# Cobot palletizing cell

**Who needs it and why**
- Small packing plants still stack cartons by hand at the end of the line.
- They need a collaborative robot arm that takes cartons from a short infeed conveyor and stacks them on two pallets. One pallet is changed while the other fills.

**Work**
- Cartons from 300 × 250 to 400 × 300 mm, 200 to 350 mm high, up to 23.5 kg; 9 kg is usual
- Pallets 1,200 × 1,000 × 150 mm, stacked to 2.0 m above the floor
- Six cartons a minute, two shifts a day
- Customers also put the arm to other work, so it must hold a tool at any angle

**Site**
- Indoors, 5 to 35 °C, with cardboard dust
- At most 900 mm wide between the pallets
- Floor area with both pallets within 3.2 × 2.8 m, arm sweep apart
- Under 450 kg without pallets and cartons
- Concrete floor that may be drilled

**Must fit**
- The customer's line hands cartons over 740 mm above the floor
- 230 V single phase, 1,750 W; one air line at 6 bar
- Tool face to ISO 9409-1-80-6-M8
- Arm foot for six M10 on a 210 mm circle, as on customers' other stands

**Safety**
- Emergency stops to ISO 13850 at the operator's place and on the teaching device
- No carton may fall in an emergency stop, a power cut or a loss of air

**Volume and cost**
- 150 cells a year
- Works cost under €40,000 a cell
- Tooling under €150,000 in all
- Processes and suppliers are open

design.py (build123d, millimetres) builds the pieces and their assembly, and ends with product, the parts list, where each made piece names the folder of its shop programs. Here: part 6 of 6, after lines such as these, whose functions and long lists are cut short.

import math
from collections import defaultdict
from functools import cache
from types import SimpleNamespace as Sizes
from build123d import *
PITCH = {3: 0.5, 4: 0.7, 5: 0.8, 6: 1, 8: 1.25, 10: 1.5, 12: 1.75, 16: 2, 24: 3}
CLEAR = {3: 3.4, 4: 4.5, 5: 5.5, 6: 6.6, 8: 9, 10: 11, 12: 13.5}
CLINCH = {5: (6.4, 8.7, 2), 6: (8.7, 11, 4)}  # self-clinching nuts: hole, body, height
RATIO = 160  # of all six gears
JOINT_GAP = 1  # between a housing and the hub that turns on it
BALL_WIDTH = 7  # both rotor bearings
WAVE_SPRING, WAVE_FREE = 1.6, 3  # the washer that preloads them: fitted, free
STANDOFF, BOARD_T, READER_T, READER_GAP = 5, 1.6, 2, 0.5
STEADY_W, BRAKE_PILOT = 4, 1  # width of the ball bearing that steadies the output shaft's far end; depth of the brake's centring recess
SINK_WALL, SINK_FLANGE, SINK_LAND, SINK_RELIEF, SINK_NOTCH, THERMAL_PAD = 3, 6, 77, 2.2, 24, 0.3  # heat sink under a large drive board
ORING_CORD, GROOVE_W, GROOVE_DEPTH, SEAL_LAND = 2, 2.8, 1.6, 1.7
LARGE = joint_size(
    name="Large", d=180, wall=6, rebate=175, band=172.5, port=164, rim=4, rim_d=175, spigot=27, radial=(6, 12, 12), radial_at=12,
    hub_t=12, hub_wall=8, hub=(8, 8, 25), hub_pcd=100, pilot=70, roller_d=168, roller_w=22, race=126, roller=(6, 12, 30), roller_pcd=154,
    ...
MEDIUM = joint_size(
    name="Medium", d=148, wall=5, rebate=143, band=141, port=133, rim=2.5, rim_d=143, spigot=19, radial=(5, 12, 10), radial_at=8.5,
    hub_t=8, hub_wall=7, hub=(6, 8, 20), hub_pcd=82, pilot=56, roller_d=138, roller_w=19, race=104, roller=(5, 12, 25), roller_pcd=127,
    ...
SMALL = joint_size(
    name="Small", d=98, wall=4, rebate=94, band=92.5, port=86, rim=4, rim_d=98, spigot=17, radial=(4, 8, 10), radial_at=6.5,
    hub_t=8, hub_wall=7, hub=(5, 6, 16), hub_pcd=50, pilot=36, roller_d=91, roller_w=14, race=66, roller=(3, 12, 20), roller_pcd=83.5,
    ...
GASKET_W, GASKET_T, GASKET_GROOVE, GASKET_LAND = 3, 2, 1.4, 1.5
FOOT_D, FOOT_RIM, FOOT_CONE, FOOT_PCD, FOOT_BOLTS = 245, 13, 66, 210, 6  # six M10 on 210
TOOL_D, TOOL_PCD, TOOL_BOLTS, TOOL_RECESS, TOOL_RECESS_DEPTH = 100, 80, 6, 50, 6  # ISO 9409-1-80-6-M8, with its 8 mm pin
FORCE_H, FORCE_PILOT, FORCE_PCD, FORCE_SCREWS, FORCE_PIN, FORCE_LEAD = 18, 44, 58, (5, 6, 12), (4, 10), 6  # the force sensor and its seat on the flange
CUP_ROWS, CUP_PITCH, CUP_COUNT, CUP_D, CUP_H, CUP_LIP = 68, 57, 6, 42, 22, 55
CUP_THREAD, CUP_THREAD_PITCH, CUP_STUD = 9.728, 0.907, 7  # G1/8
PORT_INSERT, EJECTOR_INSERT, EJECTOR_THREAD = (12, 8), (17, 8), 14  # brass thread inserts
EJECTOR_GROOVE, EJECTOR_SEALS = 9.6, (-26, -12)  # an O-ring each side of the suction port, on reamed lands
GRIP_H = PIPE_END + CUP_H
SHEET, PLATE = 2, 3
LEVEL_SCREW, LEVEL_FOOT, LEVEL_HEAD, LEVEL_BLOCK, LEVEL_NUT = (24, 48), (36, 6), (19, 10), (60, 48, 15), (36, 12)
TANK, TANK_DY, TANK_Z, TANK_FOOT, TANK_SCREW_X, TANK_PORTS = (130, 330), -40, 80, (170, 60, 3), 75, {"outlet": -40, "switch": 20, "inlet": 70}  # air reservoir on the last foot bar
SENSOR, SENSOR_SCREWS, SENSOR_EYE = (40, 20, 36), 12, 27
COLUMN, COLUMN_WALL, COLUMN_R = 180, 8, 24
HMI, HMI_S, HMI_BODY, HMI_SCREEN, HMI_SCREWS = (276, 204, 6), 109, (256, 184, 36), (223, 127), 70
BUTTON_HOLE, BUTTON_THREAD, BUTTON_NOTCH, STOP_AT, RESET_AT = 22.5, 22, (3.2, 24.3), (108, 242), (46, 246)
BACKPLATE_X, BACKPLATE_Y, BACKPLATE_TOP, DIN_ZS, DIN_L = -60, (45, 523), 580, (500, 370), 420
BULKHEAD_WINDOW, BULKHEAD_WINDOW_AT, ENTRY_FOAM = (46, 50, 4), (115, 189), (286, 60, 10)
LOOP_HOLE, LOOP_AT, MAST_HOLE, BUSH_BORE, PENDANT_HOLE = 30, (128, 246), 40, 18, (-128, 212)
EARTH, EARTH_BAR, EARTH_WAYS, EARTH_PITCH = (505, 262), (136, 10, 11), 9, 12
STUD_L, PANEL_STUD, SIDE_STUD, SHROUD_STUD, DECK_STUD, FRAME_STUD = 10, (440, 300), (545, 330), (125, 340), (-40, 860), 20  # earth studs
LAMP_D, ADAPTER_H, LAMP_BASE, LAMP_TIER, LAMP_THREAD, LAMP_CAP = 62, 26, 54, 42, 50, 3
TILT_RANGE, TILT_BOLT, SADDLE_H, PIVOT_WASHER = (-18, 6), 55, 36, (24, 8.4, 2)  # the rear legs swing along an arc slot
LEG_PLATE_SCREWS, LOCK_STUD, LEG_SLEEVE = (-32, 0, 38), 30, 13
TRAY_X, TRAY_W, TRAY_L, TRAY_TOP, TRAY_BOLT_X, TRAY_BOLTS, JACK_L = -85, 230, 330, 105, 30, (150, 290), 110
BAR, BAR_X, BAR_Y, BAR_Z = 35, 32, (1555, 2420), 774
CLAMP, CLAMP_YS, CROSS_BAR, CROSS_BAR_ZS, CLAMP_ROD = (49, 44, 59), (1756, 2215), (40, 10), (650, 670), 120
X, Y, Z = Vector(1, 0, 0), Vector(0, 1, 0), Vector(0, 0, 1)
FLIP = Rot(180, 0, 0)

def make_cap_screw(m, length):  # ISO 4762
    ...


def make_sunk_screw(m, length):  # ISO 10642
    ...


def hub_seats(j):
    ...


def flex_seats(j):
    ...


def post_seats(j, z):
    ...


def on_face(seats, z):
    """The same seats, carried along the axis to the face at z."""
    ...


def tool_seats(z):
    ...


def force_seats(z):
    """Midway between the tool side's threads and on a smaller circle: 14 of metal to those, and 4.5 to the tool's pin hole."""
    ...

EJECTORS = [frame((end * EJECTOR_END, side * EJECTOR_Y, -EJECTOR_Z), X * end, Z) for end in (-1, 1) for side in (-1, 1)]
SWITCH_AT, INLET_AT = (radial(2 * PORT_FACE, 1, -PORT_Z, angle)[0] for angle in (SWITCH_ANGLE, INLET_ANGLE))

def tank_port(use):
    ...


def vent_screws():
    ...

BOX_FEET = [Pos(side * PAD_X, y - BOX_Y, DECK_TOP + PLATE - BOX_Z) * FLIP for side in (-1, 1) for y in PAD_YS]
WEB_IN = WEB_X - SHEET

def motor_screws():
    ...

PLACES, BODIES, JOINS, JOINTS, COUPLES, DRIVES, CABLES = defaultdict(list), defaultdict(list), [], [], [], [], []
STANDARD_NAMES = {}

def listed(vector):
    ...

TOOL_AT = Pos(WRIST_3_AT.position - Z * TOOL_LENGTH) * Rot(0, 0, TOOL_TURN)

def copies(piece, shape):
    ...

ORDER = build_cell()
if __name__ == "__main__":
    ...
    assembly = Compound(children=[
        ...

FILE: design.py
        *copies("Cap screw M10x40", make_cap_screw(10, 40)),  # Cap screw M10x40
        *copies("Cap screw M12x40", make_cap_screw(12, 40)),  # Cap screw M12x40
        *copies("Sunk screw M3x8", make_sunk_screw(3, 8)),  # Sunk screw M3x8
        *copies("Sunk screw M3x10", make_sunk_screw(3, 10)),  # Sunk screw M3x10
        *copies("Sunk screw M4x10", make_sunk_screw(4, 10)),  # Sunk screw M4x10
        *copies("Sunk screw M5x10", make_sunk_screw(5, 10)),  # Sunk screw M5x10
        *copies("Sunk screw M5x12", make_sunk_screw(5, 12)),  # Sunk screw M5x12
        *copies("Sunk screw M6x12", make_sunk_screw(6, 12)),  # Sunk screw M6x12
        *copies("Sunk screw M6x20", make_sunk_screw(6, 20)),  # Sunk screw M6x20
    ])

    def made(material, finish, *names, folder=None, **words):
        return {name: {"folder": folder or name.lower().replace(" ", "_"), "material": material, "finish": finish, **words} for name in names}

    def bought(what, material, finish, grams, **words):
        return {"bought": what, "material": material, "finish": finish, "grams": grams, **words}

    def threads(m, depth, *seats, male=False, pitch=None):
        return [{"male": male, "d": m, "pitch": pitch or PITCH[m], "from": listed(s.position), "to": listed((s * Pos(0, 0, -depth)).position)} for s in seats]

    STEEL, BAR_ALU, CAST_ALU, NYLON = "mild steel S235", "aluminium 6061-T6", "aluminium A356", "PA12"
    DARK, YELLOW, GREY, BLUE, BRIGHT = "#4b4b4b paint", "#eaa61c paint", "#959391 paint", "#9ac8ea plastic", "aluminium"

    def joint_pieces(j):
        n, g = j.name, j.grams
        gear = f"strain wave reducer, high-torque cup component set {j.gear}, {RATIO} to 1, peak {j.peak} N m"
        motor = f"frameless torque motor {j.stator} x {j.stack}, 48 V, {j.motor_nm} N m, wound for {j.speed * RATIO // 6} rpm at 41 V"
        rollers = f"crossed roller bearing {j.boss_bore} x {j.roller_d} x {j.roller_w}, bolted, for a size {j.gear} cup gear"
        brake = f"spring-applied hollow-shaft brake {j.brake_nm} N m, 24 V, {j.brake_d} x {j.brake_h}, disc for a {j.brake_flats} mm hexagon"
        inner = threads(j.hub[0], 2 * j.hub[0] + 1, *on_face(hub_seats(j), -JOINT_GAP)) + threads(j.flex[0], j.flex_thread, *on_face(flex_seats(j), j.z_boss))
        return {
            **made(BAR_ALU, BRIGHT, f"{n} hub", f"{n} gear carrier", f"{n} motor case", f"{n} end shield"), **made("steel C45", "bright steel", f"{n} rotor shaft", f"{n} output shaft"),
            **(made(BAR_ALU, BRIGHT, f"{n} heat sink") if j.sink else {}),
            f"{n} circular spline": bought(gear, "cast iron", "grey steel", g["spline"]), f"{n} flexspline": bought(gear, "alloy steel", "bright steel", g["flex"]),
            f"{n} wave generator": bought(gear, "bearing steel", "bright steel", g["wave"]),
            f"{n} roller bearing outer ring": bought(rollers, "bearing steel", "grey steel", g["outer"]), f"{n} roller bearing inner ring": bought(rollers, "bearing steel", "bright steel", g["inner"], threads=inner),
            f"{n} lip seal": bought(f"rotary shaft seal {j.race} x {j.race + 8} x 4", "rubber NBR", "black rubber", j.race // 12),
            f"{n} shaft seal": bought(f"rotary shaft seal {j.tube_d} x {j.shaft_seal[0]} x {j.shaft_seal[1]}", "rubber NBR", "black rubber", j.tube_d // 10),
            f"{n} lead bush": bought(f"collared rubber cable bush, bore {j.lead_bore}", "rubber NBR", "black rubber", 0.3),
            f"{n} hub bush": bought(f"collared rubber cable bush, bore {j.tube_bore}", "rubber NBR", "black rubber", j.tube_bore // 4),
            f"{n} wave spring": bought(f"wave spring washer for a {j.rear[1]} mm ball bearing, {j.washer[0]} waves, strip {j.washer[1]}, {WAVE_FREE} mm free height, {j.rear[1] + 20} N at {WAVE_SPRING} mm", "spring steel", "black steel", 1, flexible=True),
            f"{n} stator": bought(motor, "laminated silicon steel", "steel", round(0.78 * g["stator"])), f"{n} windings": bought(motor, "copper, potted", "copper", round(0.22 * g["stator"])),
            f"{n} rotor": bought(motor, "steel ring with neodymium magnets", "nickel", g["rotor"]),
            f"{n} brake": bought(brake, STEEL, "zinc steel", g["brake"], **({} if j.sink else {"threads": threads(3, 6, *post_seats(j, j.z_top))})), f"{n} brake disc": bought(brake, "steel hub, disc with linings", "black steel", g["disc"]),
            f"{n} motor encoder ring": bought(f"magnetic encoder ring {j.board.rings[2]}, bore {j.track}, incremental", "stainless steel 430", "black steel", j.board.rings[2] // 2),
            f"{n} output encoder ring": bought(f"magnetic encoder ring {j.board.rings[0]}, bore {j.steady[0]}, absolute", "stainless steel 430", "black steel", j.board.rings[0] // 4),
            f"{n} O-ring": {"bought": f"ORING {j.nose - 2 * GROOVE_DEPTH:g}x{ORING_CORD}"},
            **{f"Bearing {b}x{d} {side} ring": bought(f"thin section ball bearing {b} x {d} x {w}, sealed, clearance C3", "bearing steel", "bright steel", round(share * b * (w / BALL_WIDTH) ** 2))
               for b, d, w in ((*j.front, BALL_WIDTH), (*j.rear, BALL_WIDTH), (*j.steady, STEADY_W)) for side, share in (("inner", 0.3), ("outer", 0.6))},
            **made("FR4", "green", f"{j.board.name} drive board"),
            f"{j.board.name} encoder reader": bought(f"two-track magnetic encoder read head for rings of {j.board.rings[0]} and {j.board.rings[2]}, 3.3 V", "PBT-GF30", "black plastic", 1),
            f"{j.board.name} bus terminal": bought(f"board screw terminal block, 4 poles, pitch {j.board.terminal[0] / 4:g} mm, {j.board.mm2} mm2, 32 A", "PA6", "green plastic", round(math.prod(j.board.terminal) / 550)),
            f"{j.board.name} brake socket": bought(f"keyed board socket, 2 poles, 3 A, {j.board.plug[0]} long, with its plug", "PA6-GF30", "white plastic", 1)}

    g_thread, barrel = threads(CUP_THREAD, CUP_STUD, Pos(), male=True, pitch=CUP_THREAD_PITCH), threads(BUTTON_THREAD, 18, Pos(), male=True, pitch=1.5)
    lamp_mouth, lamp_neck = threads(LAMP_THREAD, 10, Pos(0, 0, 10), pitch=1.5), lambda z: threads(LAMP_THREAD, 8, Pos(0, 0, z + 8), male=True, pitch=1.5)
    barrel_nut, socket, reset = threads(BUTTON_THREAD, 18, Pos(), pitch=1.5), "panel socket 22 mm, USB or RJ45, with cap", "reset push button, 22 mm barrel, 31 mm cap, 24 V"
    gland_thread = threads(16, 10, Pos(), male=True, pitch=1.5)
    lamp, pendant, box = "tower lamp 62, three LED tiers, 24 V 3 W", "teach pendant, 12 inch, with two-channel emergency stop", "robot control box 230 V 1500 W, 48 V drive supply, safety board with a stop output"
    connector = "keyed circular connector, 22 mm barrel, 2 poles 30 A and 4 poles 3 A, with cable clamp and angled plug"
    cup, cup_thread = f"bellows suction cup, lip {CUP_LIP} mm, polyurethane, G1/8 male, 100 N at -0.6 bar", threads(CUP_THREAD, CUP_STUD, Pos(0, 0, CUP_STUD), male=True, pitch=CUP_THREAD_PITCH)
    isolator, stop_button, hmi = "rotary isolator 20 A, 2-pole, plate 64 x 64, 22 mm barrel", "emergency stop button 22 mm, 38 mm head, twist release, 2 NC", "touch panel 10 inch, 24 V 12 W"
    gear_motor, roller = "DC planetary gear motor 24 V 50 W, 150 rpm, 3 N m", "conveyor roller 50 x 646, two belt grooves, on ball bearings"
    pieces = {
        **made(STEEL, DARK, "Foot bar", "Base rail", "Cross member", "Column seat", "Shoulder cover", "Tail plate", "Guide post", "Column foot", "Column", "Gusset", "Column end plate", "Column hatch", "Cabinet front",
               "Left cabinet side", "Right cabinet side", "Joining strip", "Column shroud", "Shroud lid", "Rear deck", "Deck end", "Deck pad", "Roof plate", "Mast foot", "Mast cheek", "Mast plate", "Mast collar", "Mast", "Lamp adapter", "Cradle arm", "Cradle back",
               "Pendant cradle", "Left conveyor side", "Right conveyor side", "End plate", "Cleat", "Motor plate", "Front bracket", "Rear bracket", "Front leg", "Rear leg", "Front brace", "Rear brace", "Leg plate", "Leg sole",
               "Front leg sleeve", "Rear leg sleeve", "Lock boss", "Foot tray", "Guide bar", "Cross bar", "Tilt saddle", "Outrigger", "Levelling block", "Bulkhead", "Tail cover", "Plug bracket"),
        **made(STEEL, YELLOW, "Left guide", "Right guide", "Guide rib", "Guide cap", "Pallet stop", "Stop cap", "Stop brace"), **made(STEEL, "#e23a3c paint", "Side panel"), **made(STEEL, "zinc steel", "Floor pan", "Backplate", "Panel bracket", "Inner leg", "Connector plate"),
        **made(CAST_ALU, DARK, "Column head"), **made(CAST_ALU, GREY, "Base housing", "Shoulder housing", "Elbow housing", "Forearm elbow", "Wrist housing"),
        **made(BAR_ALU, BRIGHT, "Top plate", "Arm base", "Upper arm tube", "Forearm tube", "Tool flange", "Drive pulley"), **made(BAR_ALU, "#222222 anodised aluminium", "Wrist sleeve"),
        **made(BAR_ALU, "#222222 anodised aluminium", "Bar clamp", threads=threads(10, (CLAMP[2] - BAR) / 2, Pos(0, 0, -CLAMP[2] / 2) * FLIP)),
        **made("aluminium 5052-H32", "#0c0c0c paint", "Fascia"), **made("aluminium 5052-H32", DARK, "Mast cover"),
        **made("aluminium 5052-H32", "white paint", "Socket plate", "Rating plate"), **made("rubber EPDM", "#404040 rubber", "Column collar"),
        **made("ABS", BLUE, "Base cap", "Shoulder cap", "Elbow cap", "Forearm cap", "Wrist cap"), **made("ASA", "#1c1c1c plastic", "Upper arm strap", "Forearm strap"), **made(NYLON, "#c8202a plastic", "Hose clip"),
        **made(NYLON, "#303030 plastic", "Gripper manifold"),
        **made("FR4", "green", "Tool board"), **made("resin", "#22f02c plastic", "Light ring"),
        **made("rubber EPDM", "#202020 rubber", "Base band", "Shoulder band", "Upper arm root band", "Upper arm top band", "Forearm band", "Wrist band"), **made("silicone", "#e4e4e4 rubber", "Elbow ring", "Forearm ring", "Wrist ring"),
        **joint_pieces(LARGE), **joint_pieces(MEDIUM), **joint_pieces(SMALL), **{name: {"bought": size} for name, size in STANDARD_NAMES.items()},
        **{f"{n} gasket": bought(f"self-adhesive closed-cell foam tape {GASKET_W} x {GASKET_T}, {length} long", "foam EPDM", "black rubber", 0.4)
           for n, length in (("Base", 570), ("Shoulder", 570), ("Elbow", 460), ("Forearm", 460), ("Wrist", 280))},
        "Insert M4": {"bought": "INSERT M4x6"}, "Insert M5": {"bought": "INSERT M5x8"}, **{f"Clinch nut M{m}": {"bought": f"CLINCH M{m}"} for m in CLINCH},
        "Set screw": {"bought": "ISO4026 M5x8"}, "Clamp rod": {"bought": f"ROD M10x{CLAMP_ROD}"}, "Lock nut": {"bought": "ISO4032 M10"},
        "Levelling screw": bought(f"hollow levelling screw M{LEVEL_SCREW[0]} with a {LEVEL_FOOT[0]} mm foot, bore {CLEAR[12]}, for an M12 anchor", "steel", "zinc steel", 150,
                                  threads=threads(LEVEL_SCREW[0], LEVEL_SCREW[1] - LEVEL_FOOT[1], Pos(0, 0, LEVEL_SCREW[1]), male=True)),
        "Levelling nut": bought(f"thin hexagon lock nut M{LEVEL_SCREW[0]}, ISO 4035", "steel", "zinc steel", 60, threads=threads(LEVEL_SCREW[0], LEVEL_NUT[1], Pos(0, 0, LEVEL_NUT[1]))),
        "Cable entry foam": bought(f"self-adhesive closed-cell foam strip {ENTRY_FOAM[1]} x {ENTRY_FOAM[2]}, {ENTRY_FOAM[0]} long, pierced for the cables", "foam EPDM", "black rubber", 22),
        "Drive buffer": bought("supercapacitor buffer module 48 V 6 F, 40 A, with charger, fuse and timed switch-off", "aluminium 5052-H32", "#8c9298 paint", 1100),
        "Signal socket": bought("keyed board socket, 4 poles, pitch 2 mm, 2 A, upright, with its plug", "PA6", "white plastic", 0.4),
        "Rod washer": {"bought": "ISO7089 M10"}, "Pivot washer": {"bought": "ISO7093 M8"},
        "Thermal pad": bought(f"glass-reinforced insulating thermal pad {THERMAL_PAD} mm, 3 W/mK, self-adhesive, cut to a ring", "silicone", "#c98f9a rubber", 1.5),
        "Standoff": bought("hexagon standoff M3 x 5, male and female", "brass C360", "nickel", 1, threads=threads(3, 5, Pos(), male=True) + threads(3, STANDOFF - 0.5, Pos(0, 0, STANDOFF))),
        "Jack screw": {"bought": f"ISO4017 M12x{JACK_L}"}, "Jack nut": {"bought": "ISO4032 M12"},
        "Port insert": bought("knurled heat-set thread insert G1/8, 12 x 8", "brass C360", "brass", 3, threads=threads(CUP_THREAD, PORT_INSERT[1], Pos(), pitch=CUP_THREAD_PITCH)),
        "Neck sleeve": bought("flanged compression limiter for M8, 13 x 12, flange 18 x 2", BAR_ALU, BRIGHT, 3.5),
        "Force sensor": bought(f"six-axis force and torque sensor {TOOL_D} x {FORCE_H}, 500 N, 100 N m, 24 V 2 W, CAN, tool face to ISO 9409-1-80-6-M8", "aluminium 7075-T6", BRIGHT, 300,
                               threads=threads(8, 13, *tool_seats(0)) + threads(FORCE_SCREWS[0], 9, *force_seats(FORCE_H))),
        "Base connector": bought(connector, "zinc", "nickel", 110, threads=barrel), "Base connector nut": bought(connector, "PA6", "black plastic", 12, threads=barrel_nut),
        "LED strip": bought("flexible LED strip 5 mm, green, 24 V 2 W", "silicone", "#22f02c plastic", 5),
        "Tool socket": bought("circular connector M8 A, 8 pins, panel, with its plug", "brass C360", "nickel", 9, threads=threads(8, 9, Pos(), male=True, pitch=1)),
        "Suction cup": bought(cup, "TPU", "#2f9a32 rubber", 15, threads=cup_thread), "End cup": bought(f"{cup}, with self-closing valve", "TPU", "#2f9a32 rubber", 17, threads=cup_thread),
        "Ejector": bought("vacuum ejector cartridge 12 mm with filter and silencer, 6 bar", "PA6-GF30", "#3a3a3a plastic", 6, threads=threads(EJECTOR_THREAD, 7, Pos(), male=True, pitch=1)),
        "Ejector O-ring": {"bought": f"ORING {EJECTOR_GROOVE}x1.5"},
        "Ejector insert": bought("knurled heat-set thread insert M14 x 1, 17 x 8", "brass C360", "brass", 5, threads=threads(EJECTOR_THREAD, EJECTOR_INSERT[1], Pos(), pitch=1)),
        "Vacuum switch": bought("vacuum switch G1/8, 24 V, with angled M8 plug", "PBT-GF30", "#3fae4a plastic", 15, threads=g_thread),
        "Air elbow": bought("push-in pneumatic elbow G1/8, 8 mm tube, 10 bar", "PBT-GF30", "#3a3a3a plastic", 14, threads=g_thread),
        "Non-return elbow": bought("push-in pneumatic elbow with non-return valve G1/8, 8 mm tube, 10 bar", "PBT-GF30", "#3a3a3a plastic", 18, threads=g_thread),
        "Pressure switch": bought("pressure switch G1/8, 1 to 10 bar, 24 V, with angled M8 plug", "PBT-GF30", "#3a3a3a plastic", 15, threads=g_thread),
        "Air reservoir": bought("pneumatic air reservoir 4 l, 16 bar, three G1/8 ports", "stainless steel 304", "steel", 2400, threads=threads(CUP_THREAD, CUP_STUD + 2, *map(tank_port, TANK_PORTS), pitch=CUP_THREAD_PITCH)),
        "Photo sensor": bought("diffuse photoelectric sensor, 24 V 1 W, PNP, M12 plug", "ABS", "#7a1410 plastic", 50, threads=threads(4, 10, Pos(-SENSOR_SCREWS, 0, 0), Pos(SENSOR_SCREWS, 0, 0))),
        "Cable gland": bought("cable gland, thread M16 x 1.5, grips 5 to 10 mm", "PA6", "black plastic", 6, threads=gland_thread),
        "Air bulkhead": bought("pneumatic bulkhead union, thread M16 x 1.5, 8 mm tube", "brass C360", "nickel", 40, threads=gland_thread),
        "Gland nut": bought("gland lock nut M16 x 1.5", "PA6", "black plastic", 1, threads=threads(16, 5, Pos(), pitch=1.5)),

        **{f"{size} grommet": bought(f"push-in rubber grommet for a {hole} mm hole, bore {hole - 4}, {SHEET} mm panel", "rubber EPDM", "black rubber", hole // 8) for size, hole in (("Small", LOOP_HOLE), ("Large", MAST_HOLE))},
        "Cable bush": bought(f"collared rubber cable bush, bore {BUSH_BORE}, {COLUMN_WALL} long", "rubber NBR", "black rubber", 2), "Hose bush": bought("collared rubber cable bush, grips an 8 mm tube, 18 long", "rubber NBR", "black rubber", 1.5),
        "Earth stud": bought(f"weld stud M5 x {STUD_L}, ISO 13918 PT, steel 4.8, copper plated", STEEL, "copper plated steel", 1.4, threads=threads(5, STUD_L - 2, Pos(0, 0, STUD_L), male=True)), "Earth nut": {"bought": "ISO4032 M5"},
        "Earth bar": bought(f"earth bar, {EARTH_WAYS} screw terminals of 6 mm2", "brass C360", "brass", 115),
        "Earth lug": bought("ring terminal M5 for an earth wire, 6 mm2", "copper", "tin", 2), "Lock washer": bought("toothed lock washer M5", "spring steel", "zinc steel", 0.3),
        "Panel handle": bought("recessed snap-in handle 108 x 57", "ABS", "#3c3c3c plastic", 35),
        "Filter fan": bought("filter fan 24 V 4 W with hood, 131 x 131", "ABS", "#f2f0ec plastic", 330, threads=threads(4, 10, *[s * FLIP for s in vent_screws()])),
        "Service socket": bought(socket, "PA6", "#4a4a4a plastic", 20, threads=barrel), "Socket nut": bought(socket, "PA6", "black plastic", 8, threads=barrel_nut),
        "Stop button": bought(stop_button, "PA6", "#f2e028 plastic", 30, threads=barrel), "Stop button head": bought(stop_button, "PA6", "#c8202a plastic", 15),
        "Stop button contacts": bought(stop_button, "PA6", "black plastic", 25, threads=barrel_nut),
        "Reset button": bought(reset, "PA6", "white plastic", 20, threads=barrel), "Reset button contacts": bought(reset, "PA6", "black plastic", 25, threads=barrel_nut),
        "Touch panel": bought(hmi, "PC-ABS", "#c9cdd0 plastic", 850, threads=threads(5, 10, *[Pos(k * HMI_SCREWS, 0, -HMI_BODY[2]) * FLIP for k in (-1, 1)])), "Touch screen": bought(hmi, "glass", "#e6e6e6 plastic", 150),
        "Isolator": bought(isolator, "PA6", "#f2d028 plastic", 45, threads=barrel), "Isolator knob": bought(isolator, "PA6", "#d8202a plastic", 22), "Isolator lock slide": bought(isolator, "PA6", "#f2d028 plastic", 3),
        "Isolator contacts": bought(isolator, "PA6", "black plastic", 70, threads=barrel_nut),
        "Lamp base": bought(lamp, "ABS", "white plastic", 120, threads=threads(16, 20, Pos(), male=True) + lamp_neck(LAMP_BASE)),
        "Clear lamp tier": bought(lamp, "PC", "#dcdcdc plastic", 50, threads=lamp_mouth + lamp_neck(LAMP_TIER)), "Green lamp tier": bought(lamp, "PC", "#12f01c plastic", 50, threads=lamp_mouth),
        "Lamp cap": bought(lamp, "ABS", "white plastic", 7),
        "Teach pendant": bought(pendant, "PC-ABS", "#7fb6dc plastic", 650), "Pendant back": bought(pendant, "PC-ABS", "#202020 plastic", 897), "Pendant power button": bought(pendant, "stainless steel 304", "steel", 3),
        "Pendant screen": bought(pendant, "glass", "#d2d2d2 plastic", 220), "Pendant stop collar": bought(pendant, "PA6", "#f2d028 plastic", 10),
        "Pendant stop head": bought(pendant, "PA6", "#c8202a plastic", 20),
        "Control box": bought(box, "steel DC01", "#d6d2ca paint", 12000, threads=threads(6, 12, *BOX_FEET)),
        "DIN rail": bought(f"DIN rail 35 x 7.5 x {DIN_L}", "steel DC01", "zinc steel", 150),
        **{name: bought(what, "PC-ABS V0", finish, grams) for name, what, finish, grams in (
            ("PLC", "PLC, 24 V 12 W, 14 inputs, 10 outputs, fieldbus", "#5a6670 plastic", 420), ("Safety relay", "two-channel safety relay, two stop inputs, 24 V 3 W, manual reset", "yellow plastic", 300),
            ("Network switch", "Ethernet switch, 5 ports, 24 V 3 W", "#30363c plastic", 170), ("Motor controller", "DC motor controller 24 V 5 A", "green plastic", 150),
            ("Circuit breaker", "circuit breaker 230 V 16 A, 2-pole", "white plastic", 220), ("Power supply", "DIN rail power supply 230 V to 24 V 240 W, fused", "#8c9298 plastic", 800),
            ("Terminal row", "row of 26 rail terminals with earth terminals, 24 A", "grey plastic", 260))},
        "Filter regulator": bought("air filter regulator with lockable shut-off, G1/4, 6 bar", "aluminium A380", "#b8bcc0 paint", 380), "Air valve": bought("pneumatic solenoid valve 3/2, normally open, G1/4, 24 V 3 W", "aluminium A380", "#b8bcc0 paint", 220),
        "Gear motor": bought(gear_motor, "steel", "#3a3a3a paint", 2300, threads=threads(5, 10, *on_face(motor_screws(), 0))), "Gear motor shaft": bought(gear_motor, "steel C45", "bright steel", 30),
        "Roller": bought(roller, "steel DC01", "zinc steel", 1200), "Roller axle": bought(roller, "steel", "bright steel", 760, threads=threads(8, 18, Pos(0, 0, WEB_IN), Pos(0, 0, -WEB_IN) * FLIP)),
        "Drive belt": bought("round drive belt 5 mm, weldable, 290 long", "TPU", "green rubber", 7), "Link belt": bought("round drive belt 5 mm, weldable, 322 long", "TPU", "green rubber", 8),
        "Levelling foot": bought("levelling foot M10 x 33, base 60, 300 kg", "steel", "zinc steel", 120, threads=threads(10, 33, Pos(0, 0, 50), male=True)),
        "Lock knob": bought(f"star knob 32, M8x{LOCK_STUD} stud", "PA6", "#3a3a3a plastic", 35, threads=threads(8, LOCK_STUD, Pos(), male=True)),
        "Tilt knob": bought("star knob 32, with an M8 thread", "PA6", "#3a3a3a plastic", 22, threads=threads(8, 22, FLIP)),
        "Tilt bolt": bought(f"carriage bolt M8x{TILT_BOLT}, DIN 603, 8.8", "steel", "zinc steel", 29, threads=threads(8, 22, Pos(0, 0, 22 - TILT_BOLT), male=True)),
        "Clamp lever": bought("ratchet handle, tall, M8x16 stud", "zinc", "#3a3a3a paint", 80, threads=threads(8, 16, Pos(0, 0, 16), male=True)),
        "Bar plug": bought("square tube plug 35 x 35", "HDPE", "black plastic", 6), "Bar buffer": bought("square tube plug 35 x 35, with a buffer", "HDPE", "black plastic", 12),
        "Pallet": bought("wooden block pallet 1200 x 1000", "pine", "#ecc79a wood", 25000, prop=True),
        "Carton": bought("carton 315 x 315 x 320", "card", "#a98850 paint", 8000, prop=True), "Long carton": bought("carton 400 x 300 x 320", "card", "#a98850 paint", 9000, prop=True)}

    product = {
        "name": "Cobot palletizing cell",
        "yearly": 150,
        "pieces": pieces,
        "bodies": {"station": BODIES.pop("station"), **BODIES},
        # Every screw of the arm and the pulley's set screw takes a thread locker that spares plastics, which also seals the through holes under bands and caps; gear screws are class 12.9, the clamp rods 8.8.
        "joins": JOINS,
        "joints": JOINTS,
        "couples": COUPLES,
        "drives": DRIVES,
        # The grip is rated on the eight inner cups (226 x 191), which every carton covers: 800 N against 231 of weight, and 400 N a row against 200 in a stop. The four end cups add to it on long cartons.
        #   Only the end cups have self-closing valves. An open inner cup bleeds the plenum, so the vacuum switch (-0.55 bar) is on only when all eight hold.
        "tools": [{"on": "Gripper manifold-1", "at": listed(TOOL_AT.position - Z * GRIP_H), "payload_kg": 23.5}],
        # Rails: 230 V 16 A from the rear gland through the isolator and the breaker to the terminal row, the control box (1500 W) and the 24 V 10 A supply;
        #   48 V 30 A from the control box, which plans each move within that power; each drive board pulses it to 24 V 0.5 A for its brake (half of that once it is open),
        #   and makes 12 V 1 A for the gate drivers and 3.3 V 0.1 A for the logic.
        # Arm motors, brakes and encoders: the drive board of their own joint (size 40: 35 A rms rated, 50 at peak; size 32: 21 and 36; size 20: 7 and 13), by the orange wires
        #   (4, 2.5 and 1 mm2), which are soldered into it, and the thin red ones; the read head is soldered on. The large boards lie on heat sinks.
        #   The grey cable (2 x 4 mm2 and four thin cores) is drawn in at the column's hatch, open end first, and goes from the connector behind that hatch to the control box.
        #   The arm's own grey lead plugs in there. From its gland under the arm's base a red and a black wire (4 mm2 up to the elbow,
        #   then 2.5 mm2, both PTFE and good for the supply's 30 A, as are the terminal blocks) and the grey data pair run from board to board through each hollow shaft.
        #   They end at the tool board, which gives the force sensor, the tool socket and the vacuum switch 24 V 0.6 A. The wires end in ferrules, which pass the bores, and are screwed down under the caps.
        # Light ring: 24 V output of the control box, through the base connector. Teach pendant: the control box, by the pendant lead.
        # Stops: the console's button and the control box's stop output (yellow lead; it follows the pendant's button only) are the two inputs of the safety relay. The relay cuts
        #   the motor controller's 24 V and opens the control box's stop inputs, each by a contact of its own, until the reset button is pressed.
        #   The arm stops in category 1: the drives slow the tool at 3 m/s2, which loads a row of cups with 200 N; then the 48 V goes off and the brakes close.
        #   A power cut or the isolator drops the safety relay and so starts the same stop. The drive buffer (orange lead) lies across the control box's 48 V, ahead of its contactor, and carries
        #   its logic, the drives and the open brakes: 2.1 kJ down to 40 V, against at most 1.5 kJ for the 1 s ramp from 3 m/s. The brakes close at rest, and the buffer switches off after 3 s.
        # Conveyor motor: motor controller, 24 V 5 A. Two pallet sensors, the pick sensor and the reservoir's pressure switch: PLC inputs. Air valve and tower lamp: PLC outputs.
        # Air: shut-off and regulator on the tail plate, non-return valve, reservoir, valve, ejectors. The valve is open without current, so the vacuum stays through a stop
        #   or a power cut; shut, it lets the vacuum go through the ejectors' silencers. If the supply fails, the switch trips at 5.5 bar and the reservoir gives the arm 5 s to set the carton down.
        #   The hose hangs in a loop behind the column: 1100 from the head's bush to the first clip, of which axis 1 takes up 773 at the furthest pallet corner.
        # Fans and touch panel: 24 V from the terminal row; the left fan blows in, the right one out. Touch panel, PLC, control box and service sockets: network switch.
        # Earth: from the earth bar, one wire to a terminal, to the terminal row and to studs on frame, cabinet, shroud, deck and both panels; column, arm and mast through their masked screw seats.
        "cables": CABLES,
        "order": ORDER,
        "stands": False,  # it is anchored
        # The station is lifted by eye bolts in the column head's M10 threads, before the arm goes on, and levelled on its six hollow screws. Six M12 anchors through these hold it, and
        #   four M10 the conveyor's tray; they are set on site and not drawn. The pallets only stand on the floor; they are listed with them
        "mounted": ["Foot bar-1", "Foot bar-2", "Foot bar-3", "Foot tray-1", "Pallet-1", "Pallet-2"],
        "carries": [{"on": ["Roller-1", "Roller-2", "Roller-3"], "newtons": 235}],
        "show": [
            {"move": {"base": -58, "shoulder": -26, "elbow": -13, "wrist 1": -39, "wrist 3": 50, "conveyor": 540}, "seconds": 1.2},
            {"move": {"base": -100, "shoulder": -8, "elbow": -4, "wrist 1": -12, "wrist 2": 15, "conveyor": 900}, "seconds": 0.9},
            {"move": {"base": -140, "shoulder": -45, "elbow": -25, "wrist 1": -70, "wrist 2": 0, "wrist 3": 42}, "seconds": 0.9},
            {"move": {"base": -136.7, "shoulder": -93.3, "elbow": 4.2, "wrist 1": -89.1, "wrist 3": 38.7}, "seconds": 0.9},
            {"move": {"base": -137, "shoulder": -10, "elbow": -10, "wrist 1": -20}, "seconds": 1},
            {"move": {"base": 0, "shoulder": 0, "elbow": 0, "wrist 1": 0, "wrist 3": 0}, "seconds": 1.4}],
        "spec": {"grams": 345000, "volts": 230, "watts": 1750, "mates": [["Force sensor-1", f"PCD {TOOL_PCD}"], ["Top plate-1", f"PCD {FOOT_PCD}"]],
                 "flows": [{"of": "air", "bar": 6, "in": listed((TOOL_AT * INLET_AT * Pos(19, 0, 18)).position), "out": listed((TOOL_AT * EJECTORS[0] * Pos(0, 0, 6)).position), "bore": 2}]},
    }
